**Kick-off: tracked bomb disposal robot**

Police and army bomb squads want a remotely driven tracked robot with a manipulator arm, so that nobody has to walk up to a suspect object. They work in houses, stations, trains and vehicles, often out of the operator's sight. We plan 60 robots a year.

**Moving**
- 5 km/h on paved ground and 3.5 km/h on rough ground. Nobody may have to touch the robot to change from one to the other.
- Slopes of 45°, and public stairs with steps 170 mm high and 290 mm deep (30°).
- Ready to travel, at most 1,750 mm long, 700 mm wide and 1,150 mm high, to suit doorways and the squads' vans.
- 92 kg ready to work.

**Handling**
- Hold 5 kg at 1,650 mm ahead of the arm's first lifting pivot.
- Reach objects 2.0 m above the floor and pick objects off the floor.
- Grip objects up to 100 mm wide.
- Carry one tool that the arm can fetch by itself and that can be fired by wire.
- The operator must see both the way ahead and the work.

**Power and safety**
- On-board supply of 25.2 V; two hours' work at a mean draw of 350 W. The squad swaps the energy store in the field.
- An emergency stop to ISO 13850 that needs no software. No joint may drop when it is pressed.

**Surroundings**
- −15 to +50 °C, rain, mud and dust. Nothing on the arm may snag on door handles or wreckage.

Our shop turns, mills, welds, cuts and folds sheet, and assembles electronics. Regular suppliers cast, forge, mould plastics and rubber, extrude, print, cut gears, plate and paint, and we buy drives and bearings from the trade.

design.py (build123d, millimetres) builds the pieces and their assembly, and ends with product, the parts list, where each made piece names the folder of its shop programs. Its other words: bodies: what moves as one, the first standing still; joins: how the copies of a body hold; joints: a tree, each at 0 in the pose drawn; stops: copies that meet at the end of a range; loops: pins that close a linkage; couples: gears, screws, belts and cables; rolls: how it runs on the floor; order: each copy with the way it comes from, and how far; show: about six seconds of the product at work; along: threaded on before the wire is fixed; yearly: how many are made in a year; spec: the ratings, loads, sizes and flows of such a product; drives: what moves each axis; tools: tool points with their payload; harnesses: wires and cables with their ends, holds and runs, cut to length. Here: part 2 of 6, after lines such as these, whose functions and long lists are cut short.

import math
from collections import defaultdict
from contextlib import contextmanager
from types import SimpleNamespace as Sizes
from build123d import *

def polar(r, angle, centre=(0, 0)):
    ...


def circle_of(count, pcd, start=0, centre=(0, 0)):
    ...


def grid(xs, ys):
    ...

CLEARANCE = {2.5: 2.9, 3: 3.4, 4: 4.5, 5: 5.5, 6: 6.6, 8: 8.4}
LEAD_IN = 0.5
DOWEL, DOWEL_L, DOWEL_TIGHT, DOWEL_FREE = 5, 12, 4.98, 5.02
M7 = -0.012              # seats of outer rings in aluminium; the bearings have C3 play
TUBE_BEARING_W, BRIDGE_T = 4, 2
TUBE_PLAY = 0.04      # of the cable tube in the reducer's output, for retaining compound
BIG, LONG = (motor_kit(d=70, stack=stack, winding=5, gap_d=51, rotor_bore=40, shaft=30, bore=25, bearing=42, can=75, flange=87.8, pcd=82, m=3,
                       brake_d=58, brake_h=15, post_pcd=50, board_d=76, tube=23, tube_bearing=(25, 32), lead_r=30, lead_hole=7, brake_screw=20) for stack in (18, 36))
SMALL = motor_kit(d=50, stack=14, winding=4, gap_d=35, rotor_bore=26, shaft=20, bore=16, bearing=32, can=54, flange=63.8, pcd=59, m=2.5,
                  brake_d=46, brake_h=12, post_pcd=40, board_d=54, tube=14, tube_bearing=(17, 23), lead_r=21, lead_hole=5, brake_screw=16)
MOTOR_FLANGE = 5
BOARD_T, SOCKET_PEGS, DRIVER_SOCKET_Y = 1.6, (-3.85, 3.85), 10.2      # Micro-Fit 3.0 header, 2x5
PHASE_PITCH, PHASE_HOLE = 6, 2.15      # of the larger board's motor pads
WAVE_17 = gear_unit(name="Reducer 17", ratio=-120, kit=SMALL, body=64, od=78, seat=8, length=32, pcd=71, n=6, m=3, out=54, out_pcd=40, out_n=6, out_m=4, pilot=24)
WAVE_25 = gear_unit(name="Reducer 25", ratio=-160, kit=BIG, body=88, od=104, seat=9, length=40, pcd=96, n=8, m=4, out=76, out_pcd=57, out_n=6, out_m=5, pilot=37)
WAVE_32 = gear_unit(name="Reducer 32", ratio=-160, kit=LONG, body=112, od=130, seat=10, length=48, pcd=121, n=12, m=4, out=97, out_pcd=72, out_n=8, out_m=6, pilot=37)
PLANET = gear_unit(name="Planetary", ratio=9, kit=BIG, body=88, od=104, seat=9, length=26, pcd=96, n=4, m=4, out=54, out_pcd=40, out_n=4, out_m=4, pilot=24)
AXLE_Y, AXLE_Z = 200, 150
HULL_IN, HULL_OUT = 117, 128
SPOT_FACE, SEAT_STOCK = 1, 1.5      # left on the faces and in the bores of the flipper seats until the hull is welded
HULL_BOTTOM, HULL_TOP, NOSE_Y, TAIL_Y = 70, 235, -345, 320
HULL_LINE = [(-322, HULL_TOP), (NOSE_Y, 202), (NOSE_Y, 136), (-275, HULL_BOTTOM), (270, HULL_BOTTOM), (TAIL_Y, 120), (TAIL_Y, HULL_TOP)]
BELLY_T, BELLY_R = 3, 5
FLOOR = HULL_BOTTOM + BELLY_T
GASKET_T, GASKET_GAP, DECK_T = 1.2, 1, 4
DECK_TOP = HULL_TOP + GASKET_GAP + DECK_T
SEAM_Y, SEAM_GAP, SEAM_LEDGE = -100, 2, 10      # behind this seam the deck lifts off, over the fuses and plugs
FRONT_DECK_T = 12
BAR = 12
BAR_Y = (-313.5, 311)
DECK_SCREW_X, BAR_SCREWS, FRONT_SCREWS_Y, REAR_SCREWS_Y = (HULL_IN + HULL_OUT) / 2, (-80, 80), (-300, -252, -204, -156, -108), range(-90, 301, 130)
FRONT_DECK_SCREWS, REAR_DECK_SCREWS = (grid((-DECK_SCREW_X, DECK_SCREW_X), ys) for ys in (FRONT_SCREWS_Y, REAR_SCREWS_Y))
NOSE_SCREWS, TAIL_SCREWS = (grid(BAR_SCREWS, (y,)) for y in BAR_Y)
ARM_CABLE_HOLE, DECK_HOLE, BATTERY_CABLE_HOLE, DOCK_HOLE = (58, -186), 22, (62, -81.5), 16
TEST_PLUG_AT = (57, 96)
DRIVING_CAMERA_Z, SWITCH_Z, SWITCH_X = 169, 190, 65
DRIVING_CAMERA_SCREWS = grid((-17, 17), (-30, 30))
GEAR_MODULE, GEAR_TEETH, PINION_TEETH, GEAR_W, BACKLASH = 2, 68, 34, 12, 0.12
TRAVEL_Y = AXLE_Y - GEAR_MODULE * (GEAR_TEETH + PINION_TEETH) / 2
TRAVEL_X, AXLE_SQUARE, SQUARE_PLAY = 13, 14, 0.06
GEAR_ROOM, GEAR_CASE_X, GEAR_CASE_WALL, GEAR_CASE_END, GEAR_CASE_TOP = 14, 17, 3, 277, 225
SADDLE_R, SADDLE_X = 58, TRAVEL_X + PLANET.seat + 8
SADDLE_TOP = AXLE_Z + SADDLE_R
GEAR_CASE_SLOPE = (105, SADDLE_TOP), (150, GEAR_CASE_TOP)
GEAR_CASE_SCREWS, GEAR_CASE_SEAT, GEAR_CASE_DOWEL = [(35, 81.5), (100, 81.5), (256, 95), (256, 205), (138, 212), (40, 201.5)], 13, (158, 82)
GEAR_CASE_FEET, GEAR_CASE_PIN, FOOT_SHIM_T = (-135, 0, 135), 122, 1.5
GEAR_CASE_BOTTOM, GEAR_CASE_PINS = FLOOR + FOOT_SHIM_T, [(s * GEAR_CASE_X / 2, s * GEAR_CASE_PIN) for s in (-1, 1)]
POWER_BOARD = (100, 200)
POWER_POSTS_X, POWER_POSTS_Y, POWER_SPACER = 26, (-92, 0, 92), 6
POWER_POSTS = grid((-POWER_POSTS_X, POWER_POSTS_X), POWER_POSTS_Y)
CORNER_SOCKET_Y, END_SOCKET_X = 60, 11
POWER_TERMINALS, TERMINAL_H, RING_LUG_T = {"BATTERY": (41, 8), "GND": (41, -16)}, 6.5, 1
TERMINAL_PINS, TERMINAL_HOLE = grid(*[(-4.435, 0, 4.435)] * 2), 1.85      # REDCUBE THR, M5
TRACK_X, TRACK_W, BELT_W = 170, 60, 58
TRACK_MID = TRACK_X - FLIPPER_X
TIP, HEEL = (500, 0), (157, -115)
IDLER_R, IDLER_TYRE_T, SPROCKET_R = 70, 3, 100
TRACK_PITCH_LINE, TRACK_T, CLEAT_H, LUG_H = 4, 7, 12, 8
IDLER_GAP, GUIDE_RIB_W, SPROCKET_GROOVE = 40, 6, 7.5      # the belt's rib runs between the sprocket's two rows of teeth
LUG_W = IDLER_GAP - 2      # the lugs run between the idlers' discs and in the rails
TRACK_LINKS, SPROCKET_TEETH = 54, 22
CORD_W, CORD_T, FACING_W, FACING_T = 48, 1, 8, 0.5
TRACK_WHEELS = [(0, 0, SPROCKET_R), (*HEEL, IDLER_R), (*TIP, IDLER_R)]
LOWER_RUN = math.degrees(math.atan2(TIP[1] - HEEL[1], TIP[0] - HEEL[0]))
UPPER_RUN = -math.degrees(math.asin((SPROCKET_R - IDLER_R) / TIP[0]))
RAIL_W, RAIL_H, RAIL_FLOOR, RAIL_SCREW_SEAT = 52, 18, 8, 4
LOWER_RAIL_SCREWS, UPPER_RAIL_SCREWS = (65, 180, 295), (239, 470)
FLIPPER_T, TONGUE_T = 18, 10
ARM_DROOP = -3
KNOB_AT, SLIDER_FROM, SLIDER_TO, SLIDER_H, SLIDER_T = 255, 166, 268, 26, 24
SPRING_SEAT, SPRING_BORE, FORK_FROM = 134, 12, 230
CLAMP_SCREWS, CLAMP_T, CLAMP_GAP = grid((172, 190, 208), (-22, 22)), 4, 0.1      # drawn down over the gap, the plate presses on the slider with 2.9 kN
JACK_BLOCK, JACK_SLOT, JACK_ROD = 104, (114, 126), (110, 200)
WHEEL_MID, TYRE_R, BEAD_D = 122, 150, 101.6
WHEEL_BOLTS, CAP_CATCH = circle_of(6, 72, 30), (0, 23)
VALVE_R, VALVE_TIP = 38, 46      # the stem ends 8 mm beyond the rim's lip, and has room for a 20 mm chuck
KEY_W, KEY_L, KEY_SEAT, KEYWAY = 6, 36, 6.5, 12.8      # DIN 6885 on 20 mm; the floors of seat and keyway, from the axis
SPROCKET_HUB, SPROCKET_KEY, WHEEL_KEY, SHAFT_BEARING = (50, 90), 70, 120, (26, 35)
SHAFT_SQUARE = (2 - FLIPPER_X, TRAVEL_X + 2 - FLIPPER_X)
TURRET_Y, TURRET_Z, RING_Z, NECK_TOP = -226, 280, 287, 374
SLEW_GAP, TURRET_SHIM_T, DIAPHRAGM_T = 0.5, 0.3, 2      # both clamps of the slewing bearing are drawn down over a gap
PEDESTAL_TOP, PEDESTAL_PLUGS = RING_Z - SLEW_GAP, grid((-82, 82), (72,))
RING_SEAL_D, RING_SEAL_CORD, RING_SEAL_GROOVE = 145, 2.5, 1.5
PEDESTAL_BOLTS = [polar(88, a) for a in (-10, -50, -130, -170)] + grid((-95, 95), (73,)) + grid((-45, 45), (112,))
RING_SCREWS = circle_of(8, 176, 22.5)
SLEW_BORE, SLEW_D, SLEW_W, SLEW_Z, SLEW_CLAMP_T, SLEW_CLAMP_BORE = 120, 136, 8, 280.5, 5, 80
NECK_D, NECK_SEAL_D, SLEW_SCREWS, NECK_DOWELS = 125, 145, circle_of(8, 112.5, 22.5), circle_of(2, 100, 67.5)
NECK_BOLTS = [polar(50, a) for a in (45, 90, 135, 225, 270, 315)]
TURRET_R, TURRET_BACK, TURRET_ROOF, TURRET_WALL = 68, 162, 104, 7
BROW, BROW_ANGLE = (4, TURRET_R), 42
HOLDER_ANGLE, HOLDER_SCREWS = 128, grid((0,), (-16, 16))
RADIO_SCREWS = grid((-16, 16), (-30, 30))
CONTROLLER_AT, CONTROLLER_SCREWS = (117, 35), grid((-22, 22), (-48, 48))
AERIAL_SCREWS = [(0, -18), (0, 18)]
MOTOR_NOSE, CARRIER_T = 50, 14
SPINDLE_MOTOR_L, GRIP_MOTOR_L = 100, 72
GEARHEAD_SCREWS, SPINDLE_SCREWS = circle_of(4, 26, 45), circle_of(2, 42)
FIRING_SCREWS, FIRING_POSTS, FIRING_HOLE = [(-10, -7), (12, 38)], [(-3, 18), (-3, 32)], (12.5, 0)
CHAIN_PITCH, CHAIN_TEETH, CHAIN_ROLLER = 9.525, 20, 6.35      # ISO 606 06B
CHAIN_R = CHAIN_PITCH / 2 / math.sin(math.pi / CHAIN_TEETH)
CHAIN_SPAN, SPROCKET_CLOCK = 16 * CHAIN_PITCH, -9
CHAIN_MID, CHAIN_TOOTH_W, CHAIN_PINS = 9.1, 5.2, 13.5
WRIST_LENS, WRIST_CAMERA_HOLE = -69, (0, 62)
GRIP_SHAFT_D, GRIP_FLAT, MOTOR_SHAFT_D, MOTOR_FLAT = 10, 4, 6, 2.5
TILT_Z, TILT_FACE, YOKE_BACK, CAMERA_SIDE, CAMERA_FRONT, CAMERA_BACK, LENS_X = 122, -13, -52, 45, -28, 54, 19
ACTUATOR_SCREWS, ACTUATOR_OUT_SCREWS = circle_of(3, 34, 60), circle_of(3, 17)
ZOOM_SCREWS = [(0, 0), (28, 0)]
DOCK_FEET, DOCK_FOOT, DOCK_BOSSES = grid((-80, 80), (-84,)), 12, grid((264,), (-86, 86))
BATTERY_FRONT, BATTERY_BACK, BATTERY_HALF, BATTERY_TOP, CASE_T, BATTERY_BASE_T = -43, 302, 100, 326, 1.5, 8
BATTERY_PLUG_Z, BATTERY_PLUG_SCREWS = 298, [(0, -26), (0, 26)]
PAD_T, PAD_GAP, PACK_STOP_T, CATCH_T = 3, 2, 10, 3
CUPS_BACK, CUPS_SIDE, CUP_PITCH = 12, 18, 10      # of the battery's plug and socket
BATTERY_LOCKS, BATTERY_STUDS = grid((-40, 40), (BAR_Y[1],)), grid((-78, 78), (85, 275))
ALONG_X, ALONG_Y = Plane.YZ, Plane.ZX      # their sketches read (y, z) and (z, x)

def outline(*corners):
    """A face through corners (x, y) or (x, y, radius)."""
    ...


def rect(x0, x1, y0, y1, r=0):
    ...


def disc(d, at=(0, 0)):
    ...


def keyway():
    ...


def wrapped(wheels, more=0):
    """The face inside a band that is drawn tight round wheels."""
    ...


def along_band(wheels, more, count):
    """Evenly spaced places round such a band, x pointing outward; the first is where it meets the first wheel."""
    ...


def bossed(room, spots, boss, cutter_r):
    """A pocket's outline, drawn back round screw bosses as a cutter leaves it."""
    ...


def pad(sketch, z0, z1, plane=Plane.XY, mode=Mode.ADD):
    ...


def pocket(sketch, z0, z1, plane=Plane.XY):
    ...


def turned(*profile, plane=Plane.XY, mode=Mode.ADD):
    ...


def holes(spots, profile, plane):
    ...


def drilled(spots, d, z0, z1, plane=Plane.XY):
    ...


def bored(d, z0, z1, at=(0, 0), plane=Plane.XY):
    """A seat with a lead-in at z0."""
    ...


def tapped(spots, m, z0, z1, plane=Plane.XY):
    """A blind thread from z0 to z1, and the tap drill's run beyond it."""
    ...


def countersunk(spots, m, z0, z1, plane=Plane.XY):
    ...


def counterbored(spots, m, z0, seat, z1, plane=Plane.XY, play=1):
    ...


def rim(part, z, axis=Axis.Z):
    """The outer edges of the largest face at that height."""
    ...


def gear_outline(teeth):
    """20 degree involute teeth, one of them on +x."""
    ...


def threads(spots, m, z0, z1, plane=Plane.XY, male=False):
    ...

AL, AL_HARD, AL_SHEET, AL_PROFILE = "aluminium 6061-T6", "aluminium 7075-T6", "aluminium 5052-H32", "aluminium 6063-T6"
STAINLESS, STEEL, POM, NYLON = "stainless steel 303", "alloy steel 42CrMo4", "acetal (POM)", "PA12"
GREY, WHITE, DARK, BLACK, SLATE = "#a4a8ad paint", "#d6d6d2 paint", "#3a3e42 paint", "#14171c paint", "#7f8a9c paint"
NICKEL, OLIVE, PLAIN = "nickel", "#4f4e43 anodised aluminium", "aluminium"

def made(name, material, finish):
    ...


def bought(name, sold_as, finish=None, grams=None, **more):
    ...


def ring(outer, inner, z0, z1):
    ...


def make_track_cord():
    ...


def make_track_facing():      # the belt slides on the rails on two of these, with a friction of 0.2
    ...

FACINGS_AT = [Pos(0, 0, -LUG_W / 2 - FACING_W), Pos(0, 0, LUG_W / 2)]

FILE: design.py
@bought("Wrist chain", "roller chain 06B-1, simplex, 52 pitches", "dark grey steel", 200, material="alloy steel")
def make_wrist_chain():
    wheels = [(0, 0, CHAIN_R), (CHAIN_SPAN, 0, CHAIN_R)]
    with BuildPart() as p:
        for side in (-1, 1):
            pad(wrapped(wheels, 4.1) - wrapped(wheels, -4.1), 2.9 * side, 5.4 * side)
        for d, half in ((CHAIN_ROLLER, 2.9), (3.28, CHAIN_PINS / 2)):
            pad([at * disc(d) for at in along_band(wheels, 0, 52)], -half, half)
    return p.part


SOCKET_SIZES = {**{f"Micro-Fit 2x{n}": (3 * n + 1.1, 7.1, 6) for n in (3, 5, 8)}, "JST XH 6": (17.5, 5.9, 5), "JST GH 4": (6.5, 4.4, 3), "JST GH 6": (9, 4.4, 3)}
DRIVING_CAMERA_SOCKET, ACTUATOR_SOCKET = Location((0, 0, -24), (180, 0, 0)), Location((0, -21, -19), (90, 0, 0))
ZOOM_SOCKET, WRIST_CAMERA_SOCKET = Location((3, 34, 0), (0, -90, 0)), Location((102, WRIST_LENS, 0), (0, -90, 0))
RADIO_SOCKET, RADIO_PORTS = Location((0, 24, -22), (180, 0, 0)), [Location((x, -24, -22), (180, 0, 0)) for x in (-14, 4)]
CONTROLLER_SOCKETS = {"in": ("Micro-Fit 2x5", Pos(13, -28, 26)), "out": ("Micro-Fit 2x5", Pos(-13, -20, 26)), "camera": ("JST XH 6", Pos(-13, 12, 26)), "radio": ("JST XH 6", Pos(13, 26, 26))}


def socket_mouth(kind, at):
    wide, high, deep = SOCKET_SIZES[kind]
    pocket(rect(-wide / 2, wide / 2, -high / 2, high / 2), 1, -deep, Plane(at))


def make_gear_motor(length, plug, ears):
    with BuildPart() as p:
        turned((0, -length), (32, -length, 1), (32, 0), (18, 0), (18, 2), (0, 2))
        if ears:
            pad(rect(-26, 26, -7, 7, 6), -MOTOR_NOSE, 4 - MOTOR_NOSE)
            drilled(SPINDLE_SCREWS, CLEARANCE[4], -MOTOR_NOSE, 4 - MOTOR_NOSE)
        else:
            drilled(GEARHEAD_SCREWS, 3, 0, -7)
        drilled([(0, 0)], 6.06, 2, -10)
        socket_mouth(plug, Location((0, 0, -length), (180, 0, 0)))
    return p.part


SPINDLE_DRIVE = "lead screw drive Tr12x3 with nut, 32 mm brushless planetary gear motor 24 V 75 W, 400 rpm, 1.8 N m, encoder and CAN controller with logic supply and safe torque off inputs, 1200 N"
GRIP_DRIVE = "brushless planetary gear motor 32 mm, 24 V 25 W, 100 rpm, 2 N m, encoder and CAN controller with logic supply and safe torque off inputs and bus terminator"
SPINDLE_PLUG, GRIP_PLUG = "Micro-Fit 2x8", "Micro-Fit 2x3"
bought("Telescope motor", SPINDLE_DRIVE, "blackened steel", 420, material="steel")(lambda: make_gear_motor(SPINDLE_MOTOR_L, SPINDLE_PLUG, True))
bought("Grip motor", GRIP_DRIVE, "blackened steel", 300, material="steel", threads=threads(GEARHEAD_SCREWS, 3, 0, -7))(lambda: make_gear_motor(GRIP_MOTOR_L, GRIP_PLUG, False))


@bought("Telescope screw", SPINDLE_DRIVE, "bright steel", 230, material="steel")
def make_telescope_screw():
    with BuildPart() as p:
        turned((0, -10), (6, -10), (6, 2.05), (12, 2.05), (12, 328, 1), (0, 328))
    return p.part


@bought("Telescope nut", SPINDLE_DRIVE, "bronze", 55, material="bronze")
def make_telescope_nut():
    with BuildPart() as p:
        turned((12.06, 3.5), (33, 3.5), (33, 0), (18, 0), (18, -20), (12.06, -20))
        drilled(GEARHEAD_SCREWS, CLEARANCE[3], 0, 5)
    return p.part


@bought("Grip motor shaft", GRIP_DRIVE, "bright steel", 8, material="steel")
def make_grip_motor_shaft():
    with BuildPart() as p:
        turned((0, -10), (5.98, -10), (5.98, 22, 0.4), (0, 22))
        pocket(rect(MOTOR_FLAT, 4, -3, 3), 9, 22)
    return p.part


ACTUATOR = "hollow-shaft servo actuator 42 mm, 24 V 6 W, 1.2 N m, absolute encoder, CAN"


@bought("Camera actuator", ACTUATOR, "black anodised aluminium", 75, material="aluminium", threads=threads(ACTUATOR_SCREWS, 3, -5, -12))
def make_camera_actuator():
    with BuildPart() as p:
        turned((8, -27, 1), (42, -27, 1), (42, -5), (24.1, -5), (24.1, -12.05), (8, -12.05))
        drilled(ACTUATOR_SCREWS, 3, -5, -12)
        socket_mouth("JST GH 4", ACTUATOR_SOCKET)
    return p.part


@bought("Camera actuator output", ACTUATOR, "bright steel", 20, material="steel", threads=threads(ACTUATOR_OUT_SCREWS, 3, 0, -7))
def make_camera_actuator_output():
    with BuildPart() as p:
        turned((8, -12), (24, -12), (24, 0), (8, 0))
        drilled(ACTUATOR_OUT_SCREWS, 3, 0, -7)
    return p.part


@bought("Zoom camera", "zoom camera block 10x, 24 V 3 W, CAN, balanced video", "black plastic", 130, material="ABS", threads=threads(ZOOM_SCREWS, 3, CAMERA_SIDE, CAMERA_SIDE - 7, ALONG_X))
def make_zoom_camera():
    with BuildPart() as p:
        pad(rect(-16, 44, -17, 17), 3, CAMERA_SIDE, ALONG_X)
        pad(disc(30, (0, LENS_X)), -22, -16, ALONG_Y)
        holes([(0, LENS_X)], [(26, -22), (14, -19)], ALONG_Y)
        drilled(ZOOM_SCREWS, 3, CAMERA_SIDE, CAMERA_SIDE - 7, ALONG_X)
        socket_mouth("JST GH 6", ZOOM_SOCKET)
    return p.part


WRIST_LENS_SCREWS = [(WRIST_LENS, -15), (WRIST_LENS, 15)]


@bought("Wrist camera", "board camera with lens and LED ring, 24 V 2 W, CAN, balanced video", "black plastic", 40, material="ABS", threads=threads(WRIST_LENS_SCREWS, 3, 124, 118, ALONG_X))
def make_wrist_camera():
    with BuildPart() as p:
        pad(rect(WRIST_LENS - 12, WRIST_LENS + 12, -12, 12), 102, 124, ALONG_X)
        pad(rect(WRIST_LENS - 5, WRIST_LENS + 5, -19, 19), 118, 124, ALONG_X)
        pad(disc(20, (WRIST_LENS, 0)), 124, 127, ALONG_X)
        holes([(WRIST_LENS, 0)], [(16, 127), (8, 125)], ALONG_X)
        drilled(WRIST_LENS_SCREWS, 3, 124, 118, ALONG_X)
        socket_mouth("JST GH 6", WRIST_CAMERA_SOCKET)
    return p.part


@bought("Driving camera", "sealed driving camera with two LED lamps, 24 V 4 W, CAN, balanced video", "black anodised aluminium", 110, material="aluminium")
def make_driving_camera():
    with BuildPart() as p:
        pad(rect(-22, 22, -36, 36, 6), 0, 5)
        turned((0, -24), (28, -24), (28, 12, 1), (22, 12), (12, 8), (0, 8))
        pad([disc(13, (0, y)) for y in (-24, 24)], 5, 8)
        drilled(DRIVING_CAMERA_SCREWS, CLEARANCE[3], 0, 5)
        socket_mouth("JST GH 6", DRIVING_CAMERA_SOCKET)
    return p.part


def make_panel_switch(head, rise):
    with BuildPart() as p:
        turned((0, -28), (15, -28), (15, -10), (16, -10), (16, 0), (20, 0), (20, 5), (12, 5), (12, rise / 2), (head, rise / 2), (head, rise, 3), (0, rise))
    return p.part


PANEL_THREAD = {"d": 16, "pitch": 1, "from": [0, 0, 0]}
bought("Stop button", "sealed mushroom stop button IP67 for a 16 mm hole, one break contact, 24 V 2 A", "red plastic", 16, material="PA6", threads=[{**PANEL_THREAD, "male": True, "to": [0, 0, -10]}])(lambda: make_panel_switch(30, 27))
bought("Main switch", "sealed rotary switch 16 mm, 24 V 5 A", "black plastic", 14, material="PA6", threads=[{**PANEL_THREAD, "male": True, "to": [0, 0, -10]}])(lambda: make_panel_switch(18, 18))
bought("Panel nut", "panel nut M16 x 1", "black plastic", 2, material="PA6", threads=[{**PANEL_THREAD, "male": False, "to": [0, 0, -4]}])(lambda: ring(21, 16, -4, 0))


@bought("Controller", "embedded robot controller with inertial sensor, CAN, three video inputs and a 1 A electronic fuse on each output, 24 V 8 W", "black anodised aluminium", 220, material="aluminium")
def make_controller():
    with BuildPart() as p:
        pad(rect(-27, 27, -52, 52, 4), 0, 3)
        pad(rect(-27, 27, -43, 43, 2), 3, 26)
        drilled(CONTROLLER_SCREWS, CLEARANCE[3], 0, 3)
        for kind, at in CONTROLLER_SOCKETS.values():
            socket_mouth(kind, at)
    return p.part


@bought("Radio", "two-aerial data and video radio module, 24 V 10 W", "aluminium", 190, material="aluminium", threads=threads(RADIO_SCREWS, 3, 0, -7))
def make_radio():
    with BuildPart() as p:
        pad(rect(-23, 23, -38, 38, 3), -22, 0)
        drilled(RADIO_SCREWS, 3, 0, -7)
        socket_mouth("JST XH 6", RADIO_SOCKET)
        for at in RADIO_PORTS:
            drilled([(0, 0)], 8.2, 0, -3, Plane(at))      # SMA
    return p.part


FIRING_SOCKET = Location((*FIRING_HOLE, 0), (180, 0, 90))


FIRING_MODULE = "sealed CAN firing module for one disruptor, with arming key switch and two M4 binding posts with knurled nuts, discharges itself when its supply goes, 24 V 1 W"
bought("Firing nut", FIRING_MODULE, "brass", material="brass", threads=threads([(0, 0)], 4, 0, 7.5))(lambda: ring(8, 4, 0, 7.5))


@bought("Firing module", FIRING_MODULE, "black plastic", 45, material="PA6", threads=threads(FIRING_POSTS, 4, 22, 12, male=True))
def make_firing_module():
    with BuildPart() as p:
        pad(rect(-15, 19, -12, 43, 3), 0, 12)
        pad([disc(4, at) for at in FIRING_POSTS], 12, 22)
        pad(disc(12, (4, 2)), 12, 15)
        counterbored(FIRING_SCREWS, 3, 12, 5, 0)
        socket_mouth("JST GH 4", FIRING_SOCKET)
    return p.part


@bought("Aerial", "glass fibre rod aerial 370 mm with side foot and coaxial lead", "#e2e2dc plastic", 110, material="glass fibre")
def make_aerial():
    with BuildPart() as p:
        pad(rect(-9, 9, -26, 26, 3), 0, 18)
        turned((0, 26), (14, 26), (14, 38, 1), (9, 38), (9, 205), (16, 207), (16, 352, 2), (0, 352), plane=Plane((0, 0, 9), z_dir=(0, 1, 0)))
        counterbored(AERIAL_SCREWS, 4, 18, 15.5, 0)
    return p.part


@bought("Battery pack", "lithium-ion pack 7S 25.2 V 40 Ah with protection board and thermistor, 60 A without end", "blue plastic", 5600, material="PVC")
def make_battery_pack():
    with BuildPart() as p:
        pad(rect(-88, 88, 10, 290, 9), DECK_TOP + 3, BATTERY_TOP - CASE_T - PAD_GAP)
    return p.part


def make_battery_connector(reach, nose):
    """Either half: a flange on z = 0, the cups in the side of the body behind it, the mating face at reach."""
    with BuildPart() as p:
        pad(rect(-14, 14, -32, 32, 4), 0, 3)
        pad(rect(-11, 11, -CUPS_SIDE, CUPS_SIDE, 4), -CUPS_BACK - 6, reach)
        pad(rect(-7, 7, -14, 14, 3), reach, reach + nose, mode=Mode.ADD if nose > 0 else Mode.SUBTRACT)
        drilled(BATTERY_PLUG_SCREWS, CLEARANCE[3], 0, 3)
    return p.part


bought("Dock socket", "blind-mate battery socket, 2 poles, 80 A, side entry", "black plastic", 35, material="PBT")(lambda: make_battery_connector(12, -8))
bought("Battery plug", "blind-mate battery plug, 2 poles, 80 A, side entry", "black plastic", 35, material="PBT")(lambda: make_battery_connector(11, 6))


# ================================================================ cartridge pieces
def motor_housing(k):
    with BuildPart() as p:
        turned((k.d, -2, LEAD_IN), (k.can - 0.03, -2, 0.4), (k.can - 0.03, 0), (k.flange, 0), (k.flange, MOTOR_FLANGE), (k.can, MOTOR_FLANGE), (k.can, k.wall1, 1),
               (k.bearing - 3, k.wall1), (k.bearing - 3, k.wall0 + 7), (k.bearing + M7, k.wall0 + 7), (k.bearing + M7, k.wall0, LEAD_IN), (k.d - 2, k.wall0), (k.d - 2, k.stack1), (k.d, k.stack1))
        drilled(k.bolts, CLEARANCE[k.m], 0, MOTOR_FLANGE)
        drilled(k.brake_screws, k.m, k.wall0, k.wall1)
        drilled([(0, k.lead_r)], k.lead_hole + 0.2, k.wall0, k.wall1)
    return p.part


def rotor_shaft(k):
    with BuildPart() as p:
        spigot, seat, tail = k.shaft - 1.03, k.shaft + 0.01, k.shaft - 0.03      # the bearing's seat is k5; both ends leave room for retaining compound
        turned((k.bore, -10), (spigot, -10, LEAD_IN), (spigot, 0), (k.rotor_bore + 3, 0), (k.rotor_bore + 3, k.stack0), (k.rotor_bore, k.stack0), (k.rotor_bore, k.stack1, LEAD_IN),
               (k.shaft + 3, k.stack1), (k.shaft + 3, k.wall0), (seat, k.wall0), (seat, k.wall1 - 1), (tail, k.wall1), (tail, k.shaft_end, LEAD_IN), (k.bore, k.shaft_end))
        for ends in k.flats:
            pocket(rect(k.flat, 30, -30, 30), *ends)
    return p.part


def board_carrier(k):
    with BuildPart() as p:
        lobes = [wheel for angle, at in zip((60, 180, 300), k.posts) for wheel in ((*at, k.m + 1), (*polar(0.5, angle + 60), k.shaft / 2 + 8))]
        pad(wrapped(lobes) - disc(k.shaft + 11), k.brake_h, k.brake_h + 2.5)
        pad([disc(2 * k.m + 1, at) for at in k.posts], k.brake_h, k.board)
        drilled(k.posts, CLEARANCE[k.m], k.brake_h, k.board)
    return p.part


def driver_board(k):
    with BuildPart() as p:
        pad(disc(k.board_d) - disc(k.tube + 2), 0, BOARD_T)
        drilled(k.posts, k.m + 0.2, 0, BOARD_T)
        if k is BIG:
            pocket(rect(34, 40, -20, 20), 0, BOARD_T)      # flat for the two bus sockets
            drilled([(29.3, y + peg) for y, peg in grid((-DRIVER_SOCKET_Y, DRIVER_SOCKET_Y), SOCKET_PEGS)], 3, 0, BOARD_T)
            drilled(grid((-PHASE_PITCH, 0, PHASE_PITCH), (k.lead_r + 2,)), PHASE_HOLE, 0, BOARD_T)
    return p.part


def cable_tube(g):
    """Slid into the reducer's output and bonded, up to its flange, which sets the code disc's reading gap."""
    k = g.kit
    with BuildPart() as p:
        bore, seat, pilot, shoulder = k.tube - 2, k.tube_seat - TUBE_PLAY, -g.length - 2, k.wall1 + k.code_face
        turned((bore, pilot - 1), (k.tube + 5, pilot - 1), (k.tube + 5, pilot), (seat, pilot), (seat, pilot + 15), (k.tube, pilot + 16), (k.tube, shoulder),
               (k.code_seat, shoulder), (k.code_seat, k.tube_end, 0.2), (bore, k.tube_end))
    return p.part


def tube_bridge(k):
    """Stands on the driver board, under its screws, and carries the bearing of the cable tube's rear end."""
    with BuildPart() as p:
        bore, top, leg = k.tube_bearing[1], k.bridge + TUBE_BEARING_W, 2 * k.m + 0.8
        star = disc(bore + 4) + [wrapped([(0, 0, leg / 2), (*at, leg / 2)]) for at in k.posts]
        pad(Face(star.face().outer_wire().offset_2d(3.5).offset_2d(-3.5)), k.bridge, k.bridge + BRIDGE_T)
        pad(disc(bore + 3.4), k.bridge, top)
        pad([disc(leg - 0.4, at) for at in k.posts], k.board + BOARD_T, k.bridge)
        bored(bore + 0.02, k.bridge, top)
        drilled(k.posts, CLEARANCE[k.m], k.board, top)
    return p.part


@made("Motor housing 70x18", AL, PLAIN)
def make_motor_housing_70x18():
    return motor_housing(BIG)


@made("Motor housing 70x36", AL, PLAIN)
def make_motor_housing_70x36():
    return motor_housing(LONG)


@made("Motor housing 50x14", AL, PLAIN)
def make_motor_housing_50x14():
    return motor_housing(SMALL)


@made("Rotor shaft 70x18", AL_HARD, PLAIN)
def make_rotor_shaft_70x18():
    return rotor_shaft(BIG)


@made("Rotor shaft 70x36", AL_HARD, PLAIN)
def make_rotor_shaft_70x36():
    return rotor_shaft(LONG)


@made("Rotor shaft 50x14", AL_HARD, PLAIN)
def make_rotor_shaft_50x14():
    return rotor_shaft(SMALL)


@made("Cable tube 70x18", AL, PLAIN)
def make_cable_tube_70x18():
    return cable_tube(WAVE_25)


@made("Cable tube 70x36", AL, PLAIN)
def make_cable_tube_70x36():
    return cable_tube(WAVE_32)


@made("Cable tube 50x14", AL, PLAIN)
def make_cable_tube_50x14():
    return cable_tube(WAVE_17)


@made("Tube bridge 70", AL, PLAIN)
def make_tube_bridge_70():
    return tube_bridge(BIG)


@made("Tube bridge 50", AL, PLAIN)
def make_tube_bridge_50():
    return tube_bridge(SMALL)


@made("Board carrier 70", AL, PLAIN)
def make_board_carrier_70():
    return board_carrier(BIG)


@made("Board carrier 50", AL, PLAIN)
def make_board_carrier_50():
    return board_carrier(SMALL)


@made("Driver board 70", "FR4", "green")
def make_driver_board_70():
    return driver_board(BIG)


@made("Driver board 50", "FR4", "green")
def make_driver_board_50():
    return driver_board(SMALL)


# ================================================================ hull
def hull_side(hand, welded=True):
    """Seen from the left; the outer face lies on z = 0, the pockets open toward -hand. Its seats are faced, bored and tapped in the welded hull."""
    inner = -hand * (HULL_OUT - HULL_IN)
    with BuildPart() as p:
        pad(outline(HULL_LINE[0], *[(*c, BELLY_R + BELLY_T) for c in HULL_LINE[1:-1]], HULL_LINE[-1]), 0, inner)
        room = outline((-314, 218, 9), (-333, 196, 9), (-333, 141, 9), (-270, 82, 9), (265, 82, 9), (308, 125, 9), (308, 218, 9))
        room = bossed(room, [TEST_PLUG_AT], 20, 8.5) if hand > 0 else room
        pocket(room.cut(*[disc(110, (y, AXLE_Z)) for y in (-AXLE_Y, AXLE_Y)]), inner, -hand * 4)
        for y in (-AXLE_Y, AXLE_Y):
            drilled([(y, AXLE_Z)], WAVE_25.body - 2 * SEAT_STOCK, 0, inner)
            if welded:
                drilled([(y, AXLE_Z)], WAVE_25.od + 2, 0, -hand * SPOT_FACE)
                bored(WAVE_25.body, -hand * SPOT_FACE, inner, (y, AXLE_Z))
                drilled([(y + a, AXLE_Z + b) for a, b in WAVE_25.bolts], WAVE_25.m, 0, inner)
        tapped(grid((inner / 2,), FRONT_SCREWS_Y), 5, HULL_TOP, HULL_TOP - 12.5, ALONG_Y)
        tapped(grid((inner / 2,), REAR_SCREWS_Y), 4, HULL_TOP, HULL_TOP - 9, ALONG_Y)
        if hand > 0:
            drilled([TEST_PLUG_AT], 8, 0, inner)
    return p.part


@made("Left hull side", AL, DARK)
def make_left_hull_side():
    return hull_side(1)


@made("Right hull side", AL, DARK)
def make_right_hull_side():
    return hull_side(-1)

def bent_section(line, t, r):
    """The section of a sheet whose outside follows a line that turns left at each corner."""
    spots = [Vector(*c) for c in line]
    normals = [Vector(0, 0, 1).cross(b - a).normalized() for a, b in zip(spots, spots[1:])]
    inner = [s + (a + b) * (t / (1 + a.dot(b))) for s, a, b in zip(spots, normals[:1] + normals, normals + normals[-1:])]
    sides = [[(s.X, s.Y, radius * (0 < k < len(line) - 1)) for k, s in enumerate(side)] for side, radius in ((spots, r + t), (inner, r))]
    return outline(*sides[0], *sides[1][::-1])


@made("Belly", AL_SHEET, DARK)
def make_belly():
    with BuildPart() as p:
        pad(bent_section(HULL_LINE, BELLY_T, BELLY_R), -HULL_IN, HULL_IN, ALONG_X)
        drilled(grid((-GEAR_CASE_X / 2, GEAR_CASE_X / 2), GEAR_CASE_FEET), CLEARANCE[4], HULL_BOTTOM, FLOOR)
        drilled(GEAR_CASE_PINS, DOWEL_TIGHT, HULL_BOTTOM, FLOOR)      # with the holes of the feet, from a jig in the four bored seats
        for y in (NOSE_Y, TAIL_Y - BELLY_T):
            drilled([(DRIVING_CAMERA_Z, 0)], 28.5, y, y + BELLY_T, ALONG_Y)
            drilled([(DRIVING_CAMERA_Z + a, b) for a, b in DRIVING_CAMERA_SCREWS], 3, y, y + BELLY_T, ALONG_Y)
        drilled(grid((SWITCH_Z,), (-SWITCH_X, SWITCH_X)), 16.2, TAIL_Y - BELLY_T, TAIL_Y, ALONG_Y)
    return p.part


@made("Cross bar", AL, DARK)
def make_cross_bar():
    with BuildPart() as p:
        pad(rect(-HULL_IN, HULL_IN, -BAR / 2, BAR / 2), -BAR, 0)
        tapped(grid(BAR_SCREWS, (0,)), 4, 0, -8.5)
        tapped([(x, 0) for x, _ in BATTERY_LOCKS], 5, 0, -8.3)
    return p.part


@made("Deck gasket", "rubber NBR", "black rubber")
def make_deck_gasket():
    with BuildPart() as p:
        pad(rect(-HULL_OUT, HULL_OUT, SEAM_Y, TAIL_Y, 2) - rect(-HULL_IN + 1, HULL_IN - 1, SEAM_Y + SEAM_LEDGE, BAR_Y[1] - 7, 3), 0, GASKET_T)
        drilled(REAR_DECK_SCREWS + TAIL_SCREWS, CLEARANCE[4], 0, GASKET_T)
        drilled(BATTERY_LOCKS, CLEARANCE[5], 0, GASKET_T)
    return p.part


@made("Front deck", AL, DARK)
def make_front_deck():
    """Carries the arm: let in between the hull's sides and screwed down metal to metal. Its ledge laps under the rear deck's gasket."""
    edge, under, inside = SEAM_Y - SEAM_GAP / 2, DECK_TOP - FRONT_DECK_T, HULL_IN - 0.5
    with BuildPart() as p:
        pad(rect(-HULL_OUT, HULL_OUT, HULL_LINE[0][0], edge, 2), HULL_TOP, DECK_TOP)
        pad(rect(-inside, inside, BAR_Y[0] + BAR / 2 + 0.5, SEAM_Y + SEAM_LEDGE, 2), under, HULL_TOP)
        pocket(bossed(rect(-100, 100, -292, -124, 12), [(x, y + TURRET_Y) for x, y in PEDESTAL_BOLTS], 22, 10.5), under, DECK_TOP - DECK_T)
        drilled(FRONT_DECK_SCREWS, CLEARANCE[5], HULL_TOP, DECK_TOP)
        drilled(NOSE_SCREWS, CLEARANCE[4], HULL_TOP, DECK_TOP)
        counterbored([(x, y + TURRET_Y) for x, y in PEDESTAL_BOLTS], 5, under, HULL_TOP - 1, DECK_TOP)
        drilled([ARM_CABLE_HOLE], DECK_HOLE, under, DECK_TOP)
    return p.part


@made("Rear deck", AL_SHEET, DARK)
def make_rear_deck():
    with BuildPart() as p:
        edge = SEAM_Y + SEAM_GAP / 2
        pad(outline((-HULL_OUT, edge), (HULL_OUT, edge), (HULL_OUT, TAIL_Y, 2), (-HULL_OUT, TAIL_Y, 2)), 0, DECK_T)
        drilled(REAR_DECK_SCREWS, CLEARANCE[4], 0, DECK_T)
        countersunk(TAIL_SCREWS, 4, DECK_T, 0)      # the battery slides over them
        drilled(BATTERY_LOCKS + DOCK_FEET, CLEARANCE[5], 0, DECK_T)
        drilled([BATTERY_CABLE_HOLE], DOCK_HOLE, 0, DECK_T)
    return p.part


def gear_case_outline(inset=0):
    end, r = GEAR_CASE_END - inset, 50 - inset
    half = [(end, GEAR_CASE_BOTTOM + inset, r), (end, GEAR_CASE_TOP - inset, r), *[(y, z - inset, 30) for y, z in reversed(GEAR_CASE_SLOPE)]]
    return outline(*half, *[(-y, z, r) for y, z, r in reversed(half)])


@made("Gear case half", AL, PLAIN)
def make_gear_case_half():
    """Two of these shut the four greased gear pairs in. The seats of each pair are bored in one set-up; z runs outward from the split."""
    def opposite(spots):
        return [(-y, z) for y, z in spots]
    axles, drives, fixings = grid((-AXLE_Y, AXLE_Y), (AXLE_Z,)), grid((-TRAVEL_Y, TRAVEL_Y), (AXLE_Z,)), GEAR_CASE_SCREWS + [GEAR_CASE_DOWEL]
    seat, lip = TRAVEL_X + PLANET.seat, GEAR_ROOM + 7
    with BuildPart() as p:
        pad(gear_case_outline(), 0, GEAR_CASE_X)
        pad(wrapped([(*at, SADDLE_R) for at in drives]), GEAR_CASE_X, SADDLE_X)
        pocket(bossed(rect(-TRAVEL_Y + 10, TRAVEL_Y - 10, FLOOR - 10, SADDLE_TOP - 13), drives, 2 * SADDLE_R, 8.5), GEAR_CASE_X, SADDLE_X)
        pad([disc(50, at) for at in axles], GEAR_CASE_X, lip + 1.5)
        pocket(bossed(gear_case_outline(GEAR_CASE_WALL), fixings + opposite(fixings) + grid((*GEAR_CASE_FEET, -GEAR_CASE_PIN, GEAR_CASE_PIN), (GEAR_CASE_BOTTOM + 8.5,)), 12, 6.5), 0, GEAR_ROOM)
        drilled(drives, PLANET.od + 1, GEAR_ROOM, seat)
        for at, axle_at in zip(drives, axles):
            bored(PLANET.body, seat, SADDLE_X, at)
            drilled([(at[0] + a, at[1] + b) for a, b in PLANET.bolts], PLANET.m, seat, SADDLE_X)
            bored(42 + M7, GEAR_ROOM, lip, axle_at)
        drilled(axles, 39, lip, SADDLE_X)
        counterbored(GEAR_CASE_SCREWS, 4, SADDLE_X, GEAR_CASE_SEAT, 0)
        tapped(opposite(GEAR_CASE_SCREWS), 4, 0, 9)
        drilled([GEAR_CASE_DOWEL], DOWEL_TIGHT, 0, DOWEL_L / 2 + 1)
        drilled(opposite([GEAR_CASE_DOWEL]), DOWEL_FREE, 0, DOWEL_L / 2 + 1)
        tapped(grid((GEAR_CASE_X / 2,), GEAR_CASE_FEET), 4, GEAR_CASE_BOTTOM, GEAR_CASE_BOTTOM + 10.5, ALONG_Y)
        turned((0, 0), (DOWEL_FREE, 0), (DOWEL_FREE, 10), (0, 11.5), plane=Plane((GEAR_CASE_PIN, GEAR_CASE_BOTTOM, GEAR_CASE_X / 2), z_dir=(0, 1, 0)), mode=Mode.SUBTRACT)
        tapped(grid((POWER_POSTS_X,), POWER_POSTS_Y), 3, SADDLE_TOP, SADDLE_TOP - 7, ALONG_Y)
    return p.part


@made("Foot shim", "stainless steel 304", "stainless steel")
def make_foot_shim():      # chosen for each foot in steps of 0.05, from the floor's depth under mandrels through the bored seats
    with BuildPart() as p:
        pad(rect(-GEAR_CASE_X, GEAR_CASE_X, -8, 8, 2), 0, FOOT_SHIM_T)
        drilled(grid((-GEAR_CASE_X / 2, GEAR_CASE_X / 2), (0,)), CLEARANCE[4], 0, FOOT_SHIM_T)
    return p.part


@made("Axle gear", STEEL, "blackened steel")
def make_axle_gear():
    with BuildPart() as p:
        shoulder, thrust, half = GEAR_W + GEAR_ROOM - TRAVEL_X, TRAVEL_X - GEAR_W - 0.1, (AXLE_SQUARE + SQUARE_PLAY) / 2
        pad(gear_outline(GEAR_TEETH), 0, GEAR_W)
        pocket(disc(120) - disc(36), 3.5, GEAR_W)
        turned((0, GEAR_W), (33, GEAR_W), (33, shoulder), (30.01, shoulder), (30.01, shoulder + 8, LEAD_IN), (0, shoulder + 8))      # k5
        pad(disc(28), -thrust, 0)      # opposite gears keep each other in their bearings
        bored(20, shoulder + 8, shoulder)
        pocket(rect(-half, half, -half, half, 0.8), -thrust, shoulder)
        drilled(circle_of(6, 78, 30), 30, 0, GEAR_W)
    return p.part


@made("Pinion", STEEL, "blackened steel")
def make_pinion():
    with BuildPart() as p:
        pad(gear_outline(PINION_TEETH), 0, GEAR_W)
        bored(PLANET.pilot, 0, GEAR_W)
        counterbored(PLANET.out_bolts, PLANET.out_m, GEAR_W, 7, 0)
    return p.part


@made("Power board", "FR4", "green")
def make_power_board():
    with BuildPart() as p:
        pad(rect(-POWER_BOARD[0] / 2, POWER_BOARD[0] / 2, -POWER_BOARD[1] / 2, POWER_BOARD[1] / 2), 0, BOARD_T)
        drilled(POWER_POSTS, 3.2, 0, BOARD_T)
        x, y = (side / 2 - 4.7 for side in POWER_BOARD)
        corners = grid((-x, x), [end + peg for end, peg in grid((-CORNER_SOCKET_Y, CORNER_SOCKET_Y), SOCKET_PEGS)])
        drilled([*corners, *[(END_SOCKET_X + peg, -y) for peg in SOCKET_PEGS], (END_SOCKET_X, y)], 3, 0, BOARD_T)
        drilled([(x + a, y + b) for x, y in POWER_TERMINALS.values() for a, b in TERMINAL_PINS], TERMINAL_HOLE, 0, BOARD_T)
    return p.part


# ================================================================ flippers and wheels; z runs outward from the flipper reducer's face
@made("Flipper arm", AL_HARD, OLIVE)
def make_flipper_arm():
    top = TRACK_MID + SLIDER_T / 2 - CLAMP_GAP
    with BuildPart() as p:
        pad(outline((-39, -44, 39), (118, -28, 60), (215, -28, 4), (215, 28, 4), (118, 28, 60), (-39, 44, 39)), 0, 11)
        pad(disc(46), 11, 45)
        side = [(JACK_BLOCK, -15, 3), (JACK_SLOT[1], -15, 6.5), (JACK_SLOT[1], -28, 4), (215, -28, 4)]
        pad(outline(*side, *[(x, -y, r) for x, y, r in reversed(side)]), 11, top)
        pocket(rect(*JACK_SLOT, -30, 30), TRACK_MID - 12, top)      # for the jack's nut and a spanner
        pocket(rect(JACK_BLOCK - 1, SPRING_SEAT + 1, -4.5, 4.5), TRACK_MID - 4.5, top)
        pocket(rect(SPRING_SEAT, 230, -SLIDER_H / 2, SLIDER_H / 2, 4.5), TRACK_MID - SLIDER_T / 2, top)
        pocket(rect(132, 208, -16, 16, 7), 0, 17)
        pocket(rect(46, JACK_BLOCK - 4, -17, 17, 12), 0, 11)
        bored(37 + M7, 0, SHAFT_BEARING[1])
        bored(37 + M7, 45, 37.5)
        drilled([(0, 0)], 33, 0, 45)
        drilled(WAVE_25.out_bolts, CLEARANCE[5], 0, 11)
        tapped(CLAMP_SCREWS, 4, top, top - 10)
    return p.part


@made("Bearing sleeve", AL, PLAIN)
def make_bearing_sleeve():      # between the reducer's pilot and the wheel shaft's bearing
    with BuildPart() as p:
        turned((33, 2), (36.95, 2, LEAD_IN), (36.95, SHAFT_BEARING[0], LEAD_IN), (33, SHAFT_BEARING[0]))
    return p.part


@made("Slider", AL_HARD, OLIVE)
def make_slider():
    with BuildPart() as p:
        half = SLIDER_H / 2 - 0.04
        pad(outline((SLIDER_FROM, -half, 1), (SLIDER_TO, -half, 6), (SLIDER_TO, half, 6), (SLIDER_FROM, half, 1)), -SLIDER_T / 2, SLIDER_T / 2)
        pocket(rect(-TONGUE_T / 2, TONGUE_T / 2, FORK_FROM, 280, 4.5), -half, half, ALONG_Y)
        drilled([(KNOB_AT, 0)], CLEARANCE[6], 0, SLIDER_T)
        drilled([(KNOB_AT, 0)], 6, 0, -SLIDER_T)
        drilled([(0, 0)], 16.2, SLIDER_FROM, SLIDER_FROM + SPRING_BORE, ALONG_X)
        tapped([(0, 0)], 8, SLIDER_FROM + SPRING_BORE, JACK_ROD[1] + 2, ALONG_X)
    return p.part


@made("Slider clamp", AL_SHEET, "#565c63 paint")
def make_slider_clamp():
    with BuildPart() as p:
        pad(rect(165, 215, -28, 28, 4), 0, CLAMP_T)
        drilled(CLAMP_SCREWS, CLEARANCE[4], 0, CLAMP_T)
    return p.part


@made("Frame knob", AL, "black anodised aluminium")
def make_frame_knob():
    with BuildPart() as p:
        turned((CLEARANCE[6], 0), (28, 0, 0.5), (28, 12, 2), (12, 12), (12, 6), (CLEARANCE[6], 6))
    return p.part


LOWER_RAIL_AT = Pos(*HEEL) * Rot(0, 0, LOWER_RUN) * Pos(0, RAIL_H - IDLER_R) * Rot(90, 0, 0)      # z points at the track
UPPER_RAIL_AT = Rot(0, 0, UPPER_RUN) * Pos(0, SPROCKET_R - RAIL_H) * Rot(-90, 0, 0)


def by_rail(rail, along, inward=0, r=0):
    spot = (rail * Pos(along, 0, -inward)).position
    return spot.X, spot.Y, r


@made("Flipper frame", AL_HARD, OLIVE)
def make_flipper_frame():
    low, high, half = LOWER_RAIL_AT, UPPER_RAIL_AT, FLIPPER_T / 2
    with BuildPart() as p:
        pad(outline(by_rail(low, -10, 0, 6), by_rail(low, 372, 0, 6), (522, 10, 18), by_rail(high, 482, 0, 3), by_rail(high, 458, 0, 3), (482, 6, 12), (462, -31, 12), (360, -66, 9), (277, -29, 9),
                    (273, -1, 9), by_rail(high, 254, 0, 2), by_rail(high, 223, 0, 2), (240, 3, 9), (238, -30, 9), (254, -46, 9), (284, -92, 9), by_rail(low, 22, 35, 9),
                    by_rail(low, 18, 70, 16), by_rail(low, -20, 70, 16)), -half, half)
        for side in (-1, 1):
            pocket(outline(by_rail(low, 8, 13, 5.5), by_rail(low, 352, 13, 5.5), by_rail(low, 352, 30, 5.5), (360, -72, 9), (280, -36, 5.5), (264, -48, 5.5), (293, -94, 12),
                           by_rail(low, 8, 30, 5.5)), side * half, side * 2.5)
            pocket(Rot(0, 0, ARM_DROOP) * rect(220, SLIDER_TO + 0.1, -SLIDER_H / 2, SLIDER_H / 2, 5.5), side * half, side * TONGUE_T / 2)
            for at in (TIP, HEEL):
                bored(24 + M7, side * half, side * (half - 6), at)
        drilled([TIP, HEEL], 21, -half, half)
        drilled([polar(KNOB_AT, ARM_DROOP)], CLEARANCE[6], -half, half)
        drilled([(256, 12)], 9, -half, half)
        tapped(grid(LOWER_RAIL_SCREWS, (0,)), 4, 0, -9, Plane(low))
        tapped(grid(UPPER_RAIL_SCREWS, (0,)), 4, 0, -9, Plane(high))
    return p.part


def rail(start, end, screws, tongue_end=0):
    """The belt slides on its two lands, and the lugs enter by flared ends. The upper one has a boss on the strut, and a tongue between the tip idler's discs."""
    with BuildPart() as p:
        half = IDLER_GAP / 2
        pad(rect(start, end, -RAIL_W / 2, RAIL_W / 2, 2), 0, RAIL_H - 0.5)
        if tongue_end:
            side = [(end - 1, half + 4), (end, half + 4), (end, half - 5, 6.5), (tongue_end, half - 5, 4)]
            pad(outline(*side, *[(c[0], -c[1], *c[2:]) for c in reversed(side)]), 0, RAIL_FLOOR)
            side = [(-24, RAIL_W / 2), (-15, BELT_W / 2), (15, BELT_W / 2), (24, RAIL_W / 2)]
            pad(Pos(screws[0], 0) * outline(*side, *[(x, -y) for x, y in reversed(side)]), 0, RAIL_H - 4)
        side = [(start - 1, half + 2.5), (start + 9, half), (end - 9, half), (end + 1, half + 2.5)]
        pocket(outline(*side, *[(x, -y) for x, y in reversed(side)]), RAIL_FLOOR, RAIL_H)
        counterbored(grid(screws, (0,)), 4, RAIL_H, RAIL_SCREW_SEAT, 0)
    return p.part


@made("Lower rail", POM, "black plastic")
def make_lower_rail():
    return rail(49, 313, LOWER_RAIL_SCREWS)


@made("Upper rail", POM, "black plastic")
def make_upper_rail():
    return rail(66, 450, UPPER_RAIL_SCREWS, 482)


@made("Idler disc", AL, OLIVE)
def make_idler_disc():
    with BuildPart() as p:
        d, back, face, hub = 2 * (IDLER_R - IDLER_TYRE_T), IDLER_GAP / 2, TRACK_W / 2, FLIPPER_T / 2 + 0.05      # it seats on the axle's end, just clear of the bearing
        turned((12, hub, 0.3), (15.5, hub), (15.5, back), (30, back), (30, 26.5), (d - 14, 26.5), (d - 14, back), (d, back), (d, face, 0.5), (23, face, 1), (23, 24),
               (CLEARANCE[6], 24), (CLEARANCE[6], back), (12, back))
        drilled(circle_of(6, 84), 34, back, face)
    return p.part


@made("Idler tyre", "rubber NBR", "black rubber")
def make_idler_tyre():
    return ring(2 * IDLER_R, 2 * (IDLER_R - IDLER_TYRE_T), IDLER_GAP / 2, TRACK_W / 2)


@made("Idler axle", STAINLESS, "stainless steel")
def make_idler_axle():
    with BuildPart() as p:
        end = IDLER_GAP / 2
        turned((6, -end), (11.99, -end, LEAD_IN), (11.99, end, LEAD_IN), (6, end))
    return p.part


@made("Track", "rubber NR", "#2a2b2d rubber")
def make_track():
    half, inner = BELT_W / 2, -TRACK_PITCH_LINE
    outer = inner + TRACK_T
    with BuildPart() as link:
        pad(outline((outer - 2, -11), (outer + CLEAT_H, -4.5), (outer + CLEAT_H, 4.5), (outer - 2, 11)), -half + 0.5, half - 0.5)
        pocket([outline((side * half, outer + 1), (side * half, outer + CLEAT_H + 1), (side * (half - 8), outer + CLEAT_H + 1)) for side in (-1, 1)], -12, 12, ALONG_Y)
        pad(outline((inner - LUG_H, -3), (outer - 1, -8), (outer - 1, 8), (inner - LUG_H, 3)), -LUG_W / 2, LUG_W / 2)
    with BuildPart() as p:
        pad(wrapped(TRACK_WHEELS, TRACK_T) - wrapped(TRACK_WHEELS), -half, half)
        pad(wrapped(TRACK_WHEELS, 1) - wrapped(TRACK_WHEELS, 1 - LUG_H), -GUIDE_RIB_W / 2, GUIDE_RIB_W / 2)
        stations = along_band(TRACK_WHEELS, TRACK_PITCH_LINE, 2 * TRACK_LINKS)
        add([at * link.part for at in stations[::2]])
        pad([at * outline(*circle_of(6, 5.5, 30, (-0.5, 0))) for at in stations[1::2]], -TRACK_W / 2, TRACK_W / 2)
        for side in (-1, 1):      # left by the mould's forked pins, which hold the cord on its line
            pocket([at * rect(-1.5, 1.5, -1.5, 1.5) for at in stations[::2]], side * (CORD_W / 2 - 2), side * half)
        add([make_track_cord(), *[at * make_track_facing() for at in FACINGS_AT]], mode=Mode.SUBTRACT)
    return p.part


@made("Track sprocket", AL, OLIVE)
def make_track_sprocket():
    with BuildPart() as p:
        d, root, sides = 2 * SPROCKET_R, SPROCKET_R - LUG_H - 1, (TRACK_MID - SPROCKET_GROOVE / 2, TRACK_MID + SPROCKET_GROOVE / 2)
        turned((20, SPROCKET_HUB[0], LEAD_IN), (60, SPROCKET_HUB[0]), (d - 28, 38), (d - 28, TRACK_MID - 12), (d, TRACK_MID - 12),
               (d, sides[0]), (2 * root - 1, sides[0]), (2 * root - 1, sides[1]), (d, sides[1]),
               (d, TRACK_MID + 12), (d - 28, TRACK_MID + 12), (60, 58), (40, 58), (40, SPROCKET_HUB[1], LEAD_IN), (20, SPROCKET_HUB[1], 0.3))
        notch = outline((root, -4.4, 3.2), (SPROCKET_R + 1, -8), (SPROCKET_R + 1, 8), (root, 4.4, 3.2))
        pocket([Rot(0, 0, 360 * k / SPROCKET_TEETH) * notch for k in range(SPROCKET_TEETH)], 20, 50)
        window = outline((33, -5.6, 5.5), (82, -19.5, 6), (82, 19.5, 6), (33, 5.6, 5.5))
        pocket([Rot(0, 0, 720 * k / SPROCKET_TEETH) * window for k in range(SPROCKET_TEETH // 2)], 30, 60)
        pocket(keyway(), *SPROCKET_HUB)
    return p.part


@made("Wheel shaft", STEEL, "blackened steel")
def make_wheel_shaft():      # its inner end plugs into the axle gear, where it is free to slide
    with BuildPart() as p:
        end, (inner, outer), (collar, clip), seat = SHAFT_SQUARE[0], SHAFT_BEARING, SPROCKET_HUB, 20.01      # k5
        turned((0, end), (18.96, end, 3), (18.96, inner - 6), (seat, inner - 5), (seat, inner - 1.3), (19, inner - 1.3), (19, inner), (seat, inner), (seat, outer), (24, outer),
               (24, collar, LEAD_IN), (19.98, collar), (19.98, clip), (19, clip), (19, clip + 1.3), (19.98, clip + 1.3), (19.98, 149, LEAD_IN), (9.4, 149), (9.4, 153), (12, 153), (12, 167, 1.2), (0, 167))
        pocket([Rot(0, 0, angle) * rect(AXLE_SQUARE / 2, 10, -10, 10) for angle in range(0, 360, 90)], *SHAFT_SQUARE)
        half = KEY_W / 2 - 0.015      # P9
        pocket([rect(-half, half, middle - KEY_L / 2, middle + KEY_L / 2, half) for middle in (SPROCKET_KEY, WHEEL_KEY)], KEY_SEAT, 10, ALONG_X)
    return p.part


@made("Wheel hub", AL, OLIVE)
def make_wheel_hub():
    with BuildPart() as p:
        face = WHEEL_MID - 4
        foot = SPROCKET_HUB[1]
        turned((20, foot + 2, LEAD_IN), (30, foot + 2), (30, foot), (38, foot, LEAD_IN), (38, face - 9), (84, face - 9, LEAD_IN), (84, face), (35.95, face), (35.95, 150, LEAD_IN), (20, 150, LEAD_IN))
        pocket(keyway(), foot, 150)
        drilled(WHEEL_BOLTS, 5, face - 9, face)
    return p.part


@made("Rim half", AL, OLIVE)
def make_rim_half():
    with BuildPart() as p:
        turned((36, 0, LEAD_IN), (BEAD_D, 0, LEAD_IN), (BEAD_D, 34), (119, 34, 1), (119, 38, 1), (BEAD_D - 5, 38, 3), (BEAD_D - 5, 4), (36, 4, LEAD_IN))      # 4 inch bead seat
        drilled(WHEEL_BOLTS, CLEARANCE[5], 0, 4)
        pocket(rect(VALVE_R - 7, 62, -6.5, 6.5, 6.5), 0, 6)      # half of the valve's way into the tyre
    return p.part


@made("Wheel cap", AL, "#565c63 anodised aluminium")
def make_wheel_cap():
    with BuildPart() as p:
        pad((disc(62) & rect(-29, 29, -32, 32)) - disc(8, (0, 31)), 0, 6)
        pad(disc(37), 6, 9)
        pad(rect(-17, 17, -14, 14, 11), 9, 28)
        drilled([CAP_CATCH], 3, 0, 6)
        chamfer(rim(p, 28), 1.5)
        tapped([(0, 0)], 12, 0, 19.7)
    return p.part


# ================================================================ turret
@made("Pedestal", AL, DARK)
def make_pedestal():
    corners, floor = [(0, 0, 96), (98, 75, 8), (55, 116, 8), (-55, 116, 8), (-98, 75, 8)], TURRET_Z - 8
    with BuildPart() as p:
        pad(wrapped(corners), DECK_TOP, PEDESTAL_TOP)
        pocket(bossed(wrapped(corners, -6), PEDESTAL_BOLTS, 14, 10.5), DECK_TOP, floor)
        bored(SLEW_D + M7, PEDESTAL_TOP, SLEW_Z)
        boss, seal = TURRET_Z - TURRET_SHIM_T, RING_SEAL_D + RING_SEAL_CORD
        drilled([(0, 0)], SLEW_D - 5, SLEW_Z, boss)
        pocket(disc(SLEW_D - 5) - disc(WAVE_25.out), boss, floor + DIAPHRAGM_T)      # a diaphragm of 10 kN/mm: the reducer takes the torque, the bearing the tilt
        pocket(disc(seal + 4.2) - disc(seal - 4.2), PEDESTAL_TOP, PEDESTAL_TOP - RING_SEAL_GROOVE)
        bored(WAVE_25.pilot, boss, floor)
        drilled([(y, x) for x, y in WAVE_25.out_bolts], CLEARANCE[5], boss, floor)
        tapped(PEDESTAL_PLUGS, 5, PEDESTAL_TOP, PEDESTAL_TOP - 7)      # for accessories
        tapped(PEDESTAL_BOLTS, 5, DECK_TOP, DECK_TOP + 14)
        tapped(RING_SCREWS, 5, PEDESTAL_TOP, PEDESTAL_TOP - 11.5)
    return p.part


@made("Turret shim", "stainless steel 304", "stainless steel")
def make_turret_shim():      # chosen in steps of 0.05, from the reducer's height over the clamped bearing
    with BuildPart() as p:
        pad(disc(WAVE_25.out) - disc(WAVE_25.pilot + 1), 0, TURRET_SHIM_T)
        drilled([(y, x) for x, y in WAVE_25.out_bolts], CLEARANCE[5], 0, TURRET_SHIM_T)
    return p.part


@made("Turret ring", AL, NICKEL)
def make_turret_ring():
    with BuildPart() as p:
        nip = SLEW_Z + SLEW_W - RING_Z      # it stands on the slewing bearing's outer ring alone; 1.5 N m on its screws clamp that with 12 kN
        turned((SLEW_D + 0.05, 0, 0.3), (190, 0), (190, 6, 1), (162, 6), (162, 16, 2), (NECK_SEAL_D, 16, 1), (NECK_SEAL_D, 8), (SLEW_D - 5, 8), (SLEW_D - 5, nip), (SLEW_D + 0.05, nip))
        drilled(RING_SCREWS, CLEARANCE[5], 0, 6)
    return p.part


@made("Turret neck", AL, BLACK)
def make_turret_neck():
    with BuildPart() as p:
        seat, skirt, journal = TURRET_Z + WAVE_25.seat, WAVE_25.od + 1, SLEW_BORE + 0.01
        turned((WAVE_25.body, seat, LEAD_IN), (skirt, seat), (skirt, SLEW_Z + SLEW_GAP), (journal, SLEW_Z + SLEW_GAP, LEAD_IN), (journal, SLEW_Z + SLEW_W), (NECK_D, SLEW_Z + SLEW_W, LEAD_IN), (NECK_D, 305),
               (138, 305), (138, 318), (112, 350), (112, NECK_TOP), (WAVE_25.body, NECK_TOP))
        tapped(WAVE_25.bolts, WAVE_25.m, seat, seat + 10)
        tapped(SLEW_SCREWS, 4, SLEW_Z, SLEW_Z + 10)
        counterbored(NECK_BOLTS, 5, SLEW_Z, NECK_TOP - 43.5, NECK_TOP)
        drilled(NECK_DOWELS, DOWEL_TIGHT, NECK_TOP, NECK_TOP - DOWEL_L / 2 - 1)
    return p.part


@made("Slewing clamp", "structural steel S355", "zinc steel")
def make_slewing_clamp():      # it stands on the bearing's inner ring alone; its screws take 1.2 N m
    with BuildPart() as p:
        pad(disc(NECK_D) - disc(SLEW_CLAMP_BORE), 0, SLEW_CLAMP_T)
        countersunk(SLEW_SCREWS, 4, 0, SLEW_CLAMP_T)
    return p.part


BROW_AT = Plane(polar(27, BROW_ANGLE, BROW) + (4,), x_dir=polar(1, BROW_ANGLE) + (0,), z_dir=polar(1, BROW_ANGLE + 90) + (0,))
HOLDER_AT = Plane((0, 0, -4), x_dir=polar(1, HOLDER_ANGLE - 90) + (0,), z_dir=polar(1, HOLDER_ANGLE) + (0,))


def turret_outline(inset=0, corner=8):
    r, roof, back = TURRET_R - inset, TURRET_ROOF - inset, TURRET_BACK - inset
    foot = BROW[0] + inset * math.tan(math.radians(BROW_ANGLE / 2))
    return outline((-r, -r, r), (back, -r, corner), (back, roof, corner), (foot + (roof - r) / math.tan(math.radians(BROW_ANGLE)), roof, corner), (foot, r, 10.4), (-r, r, r))
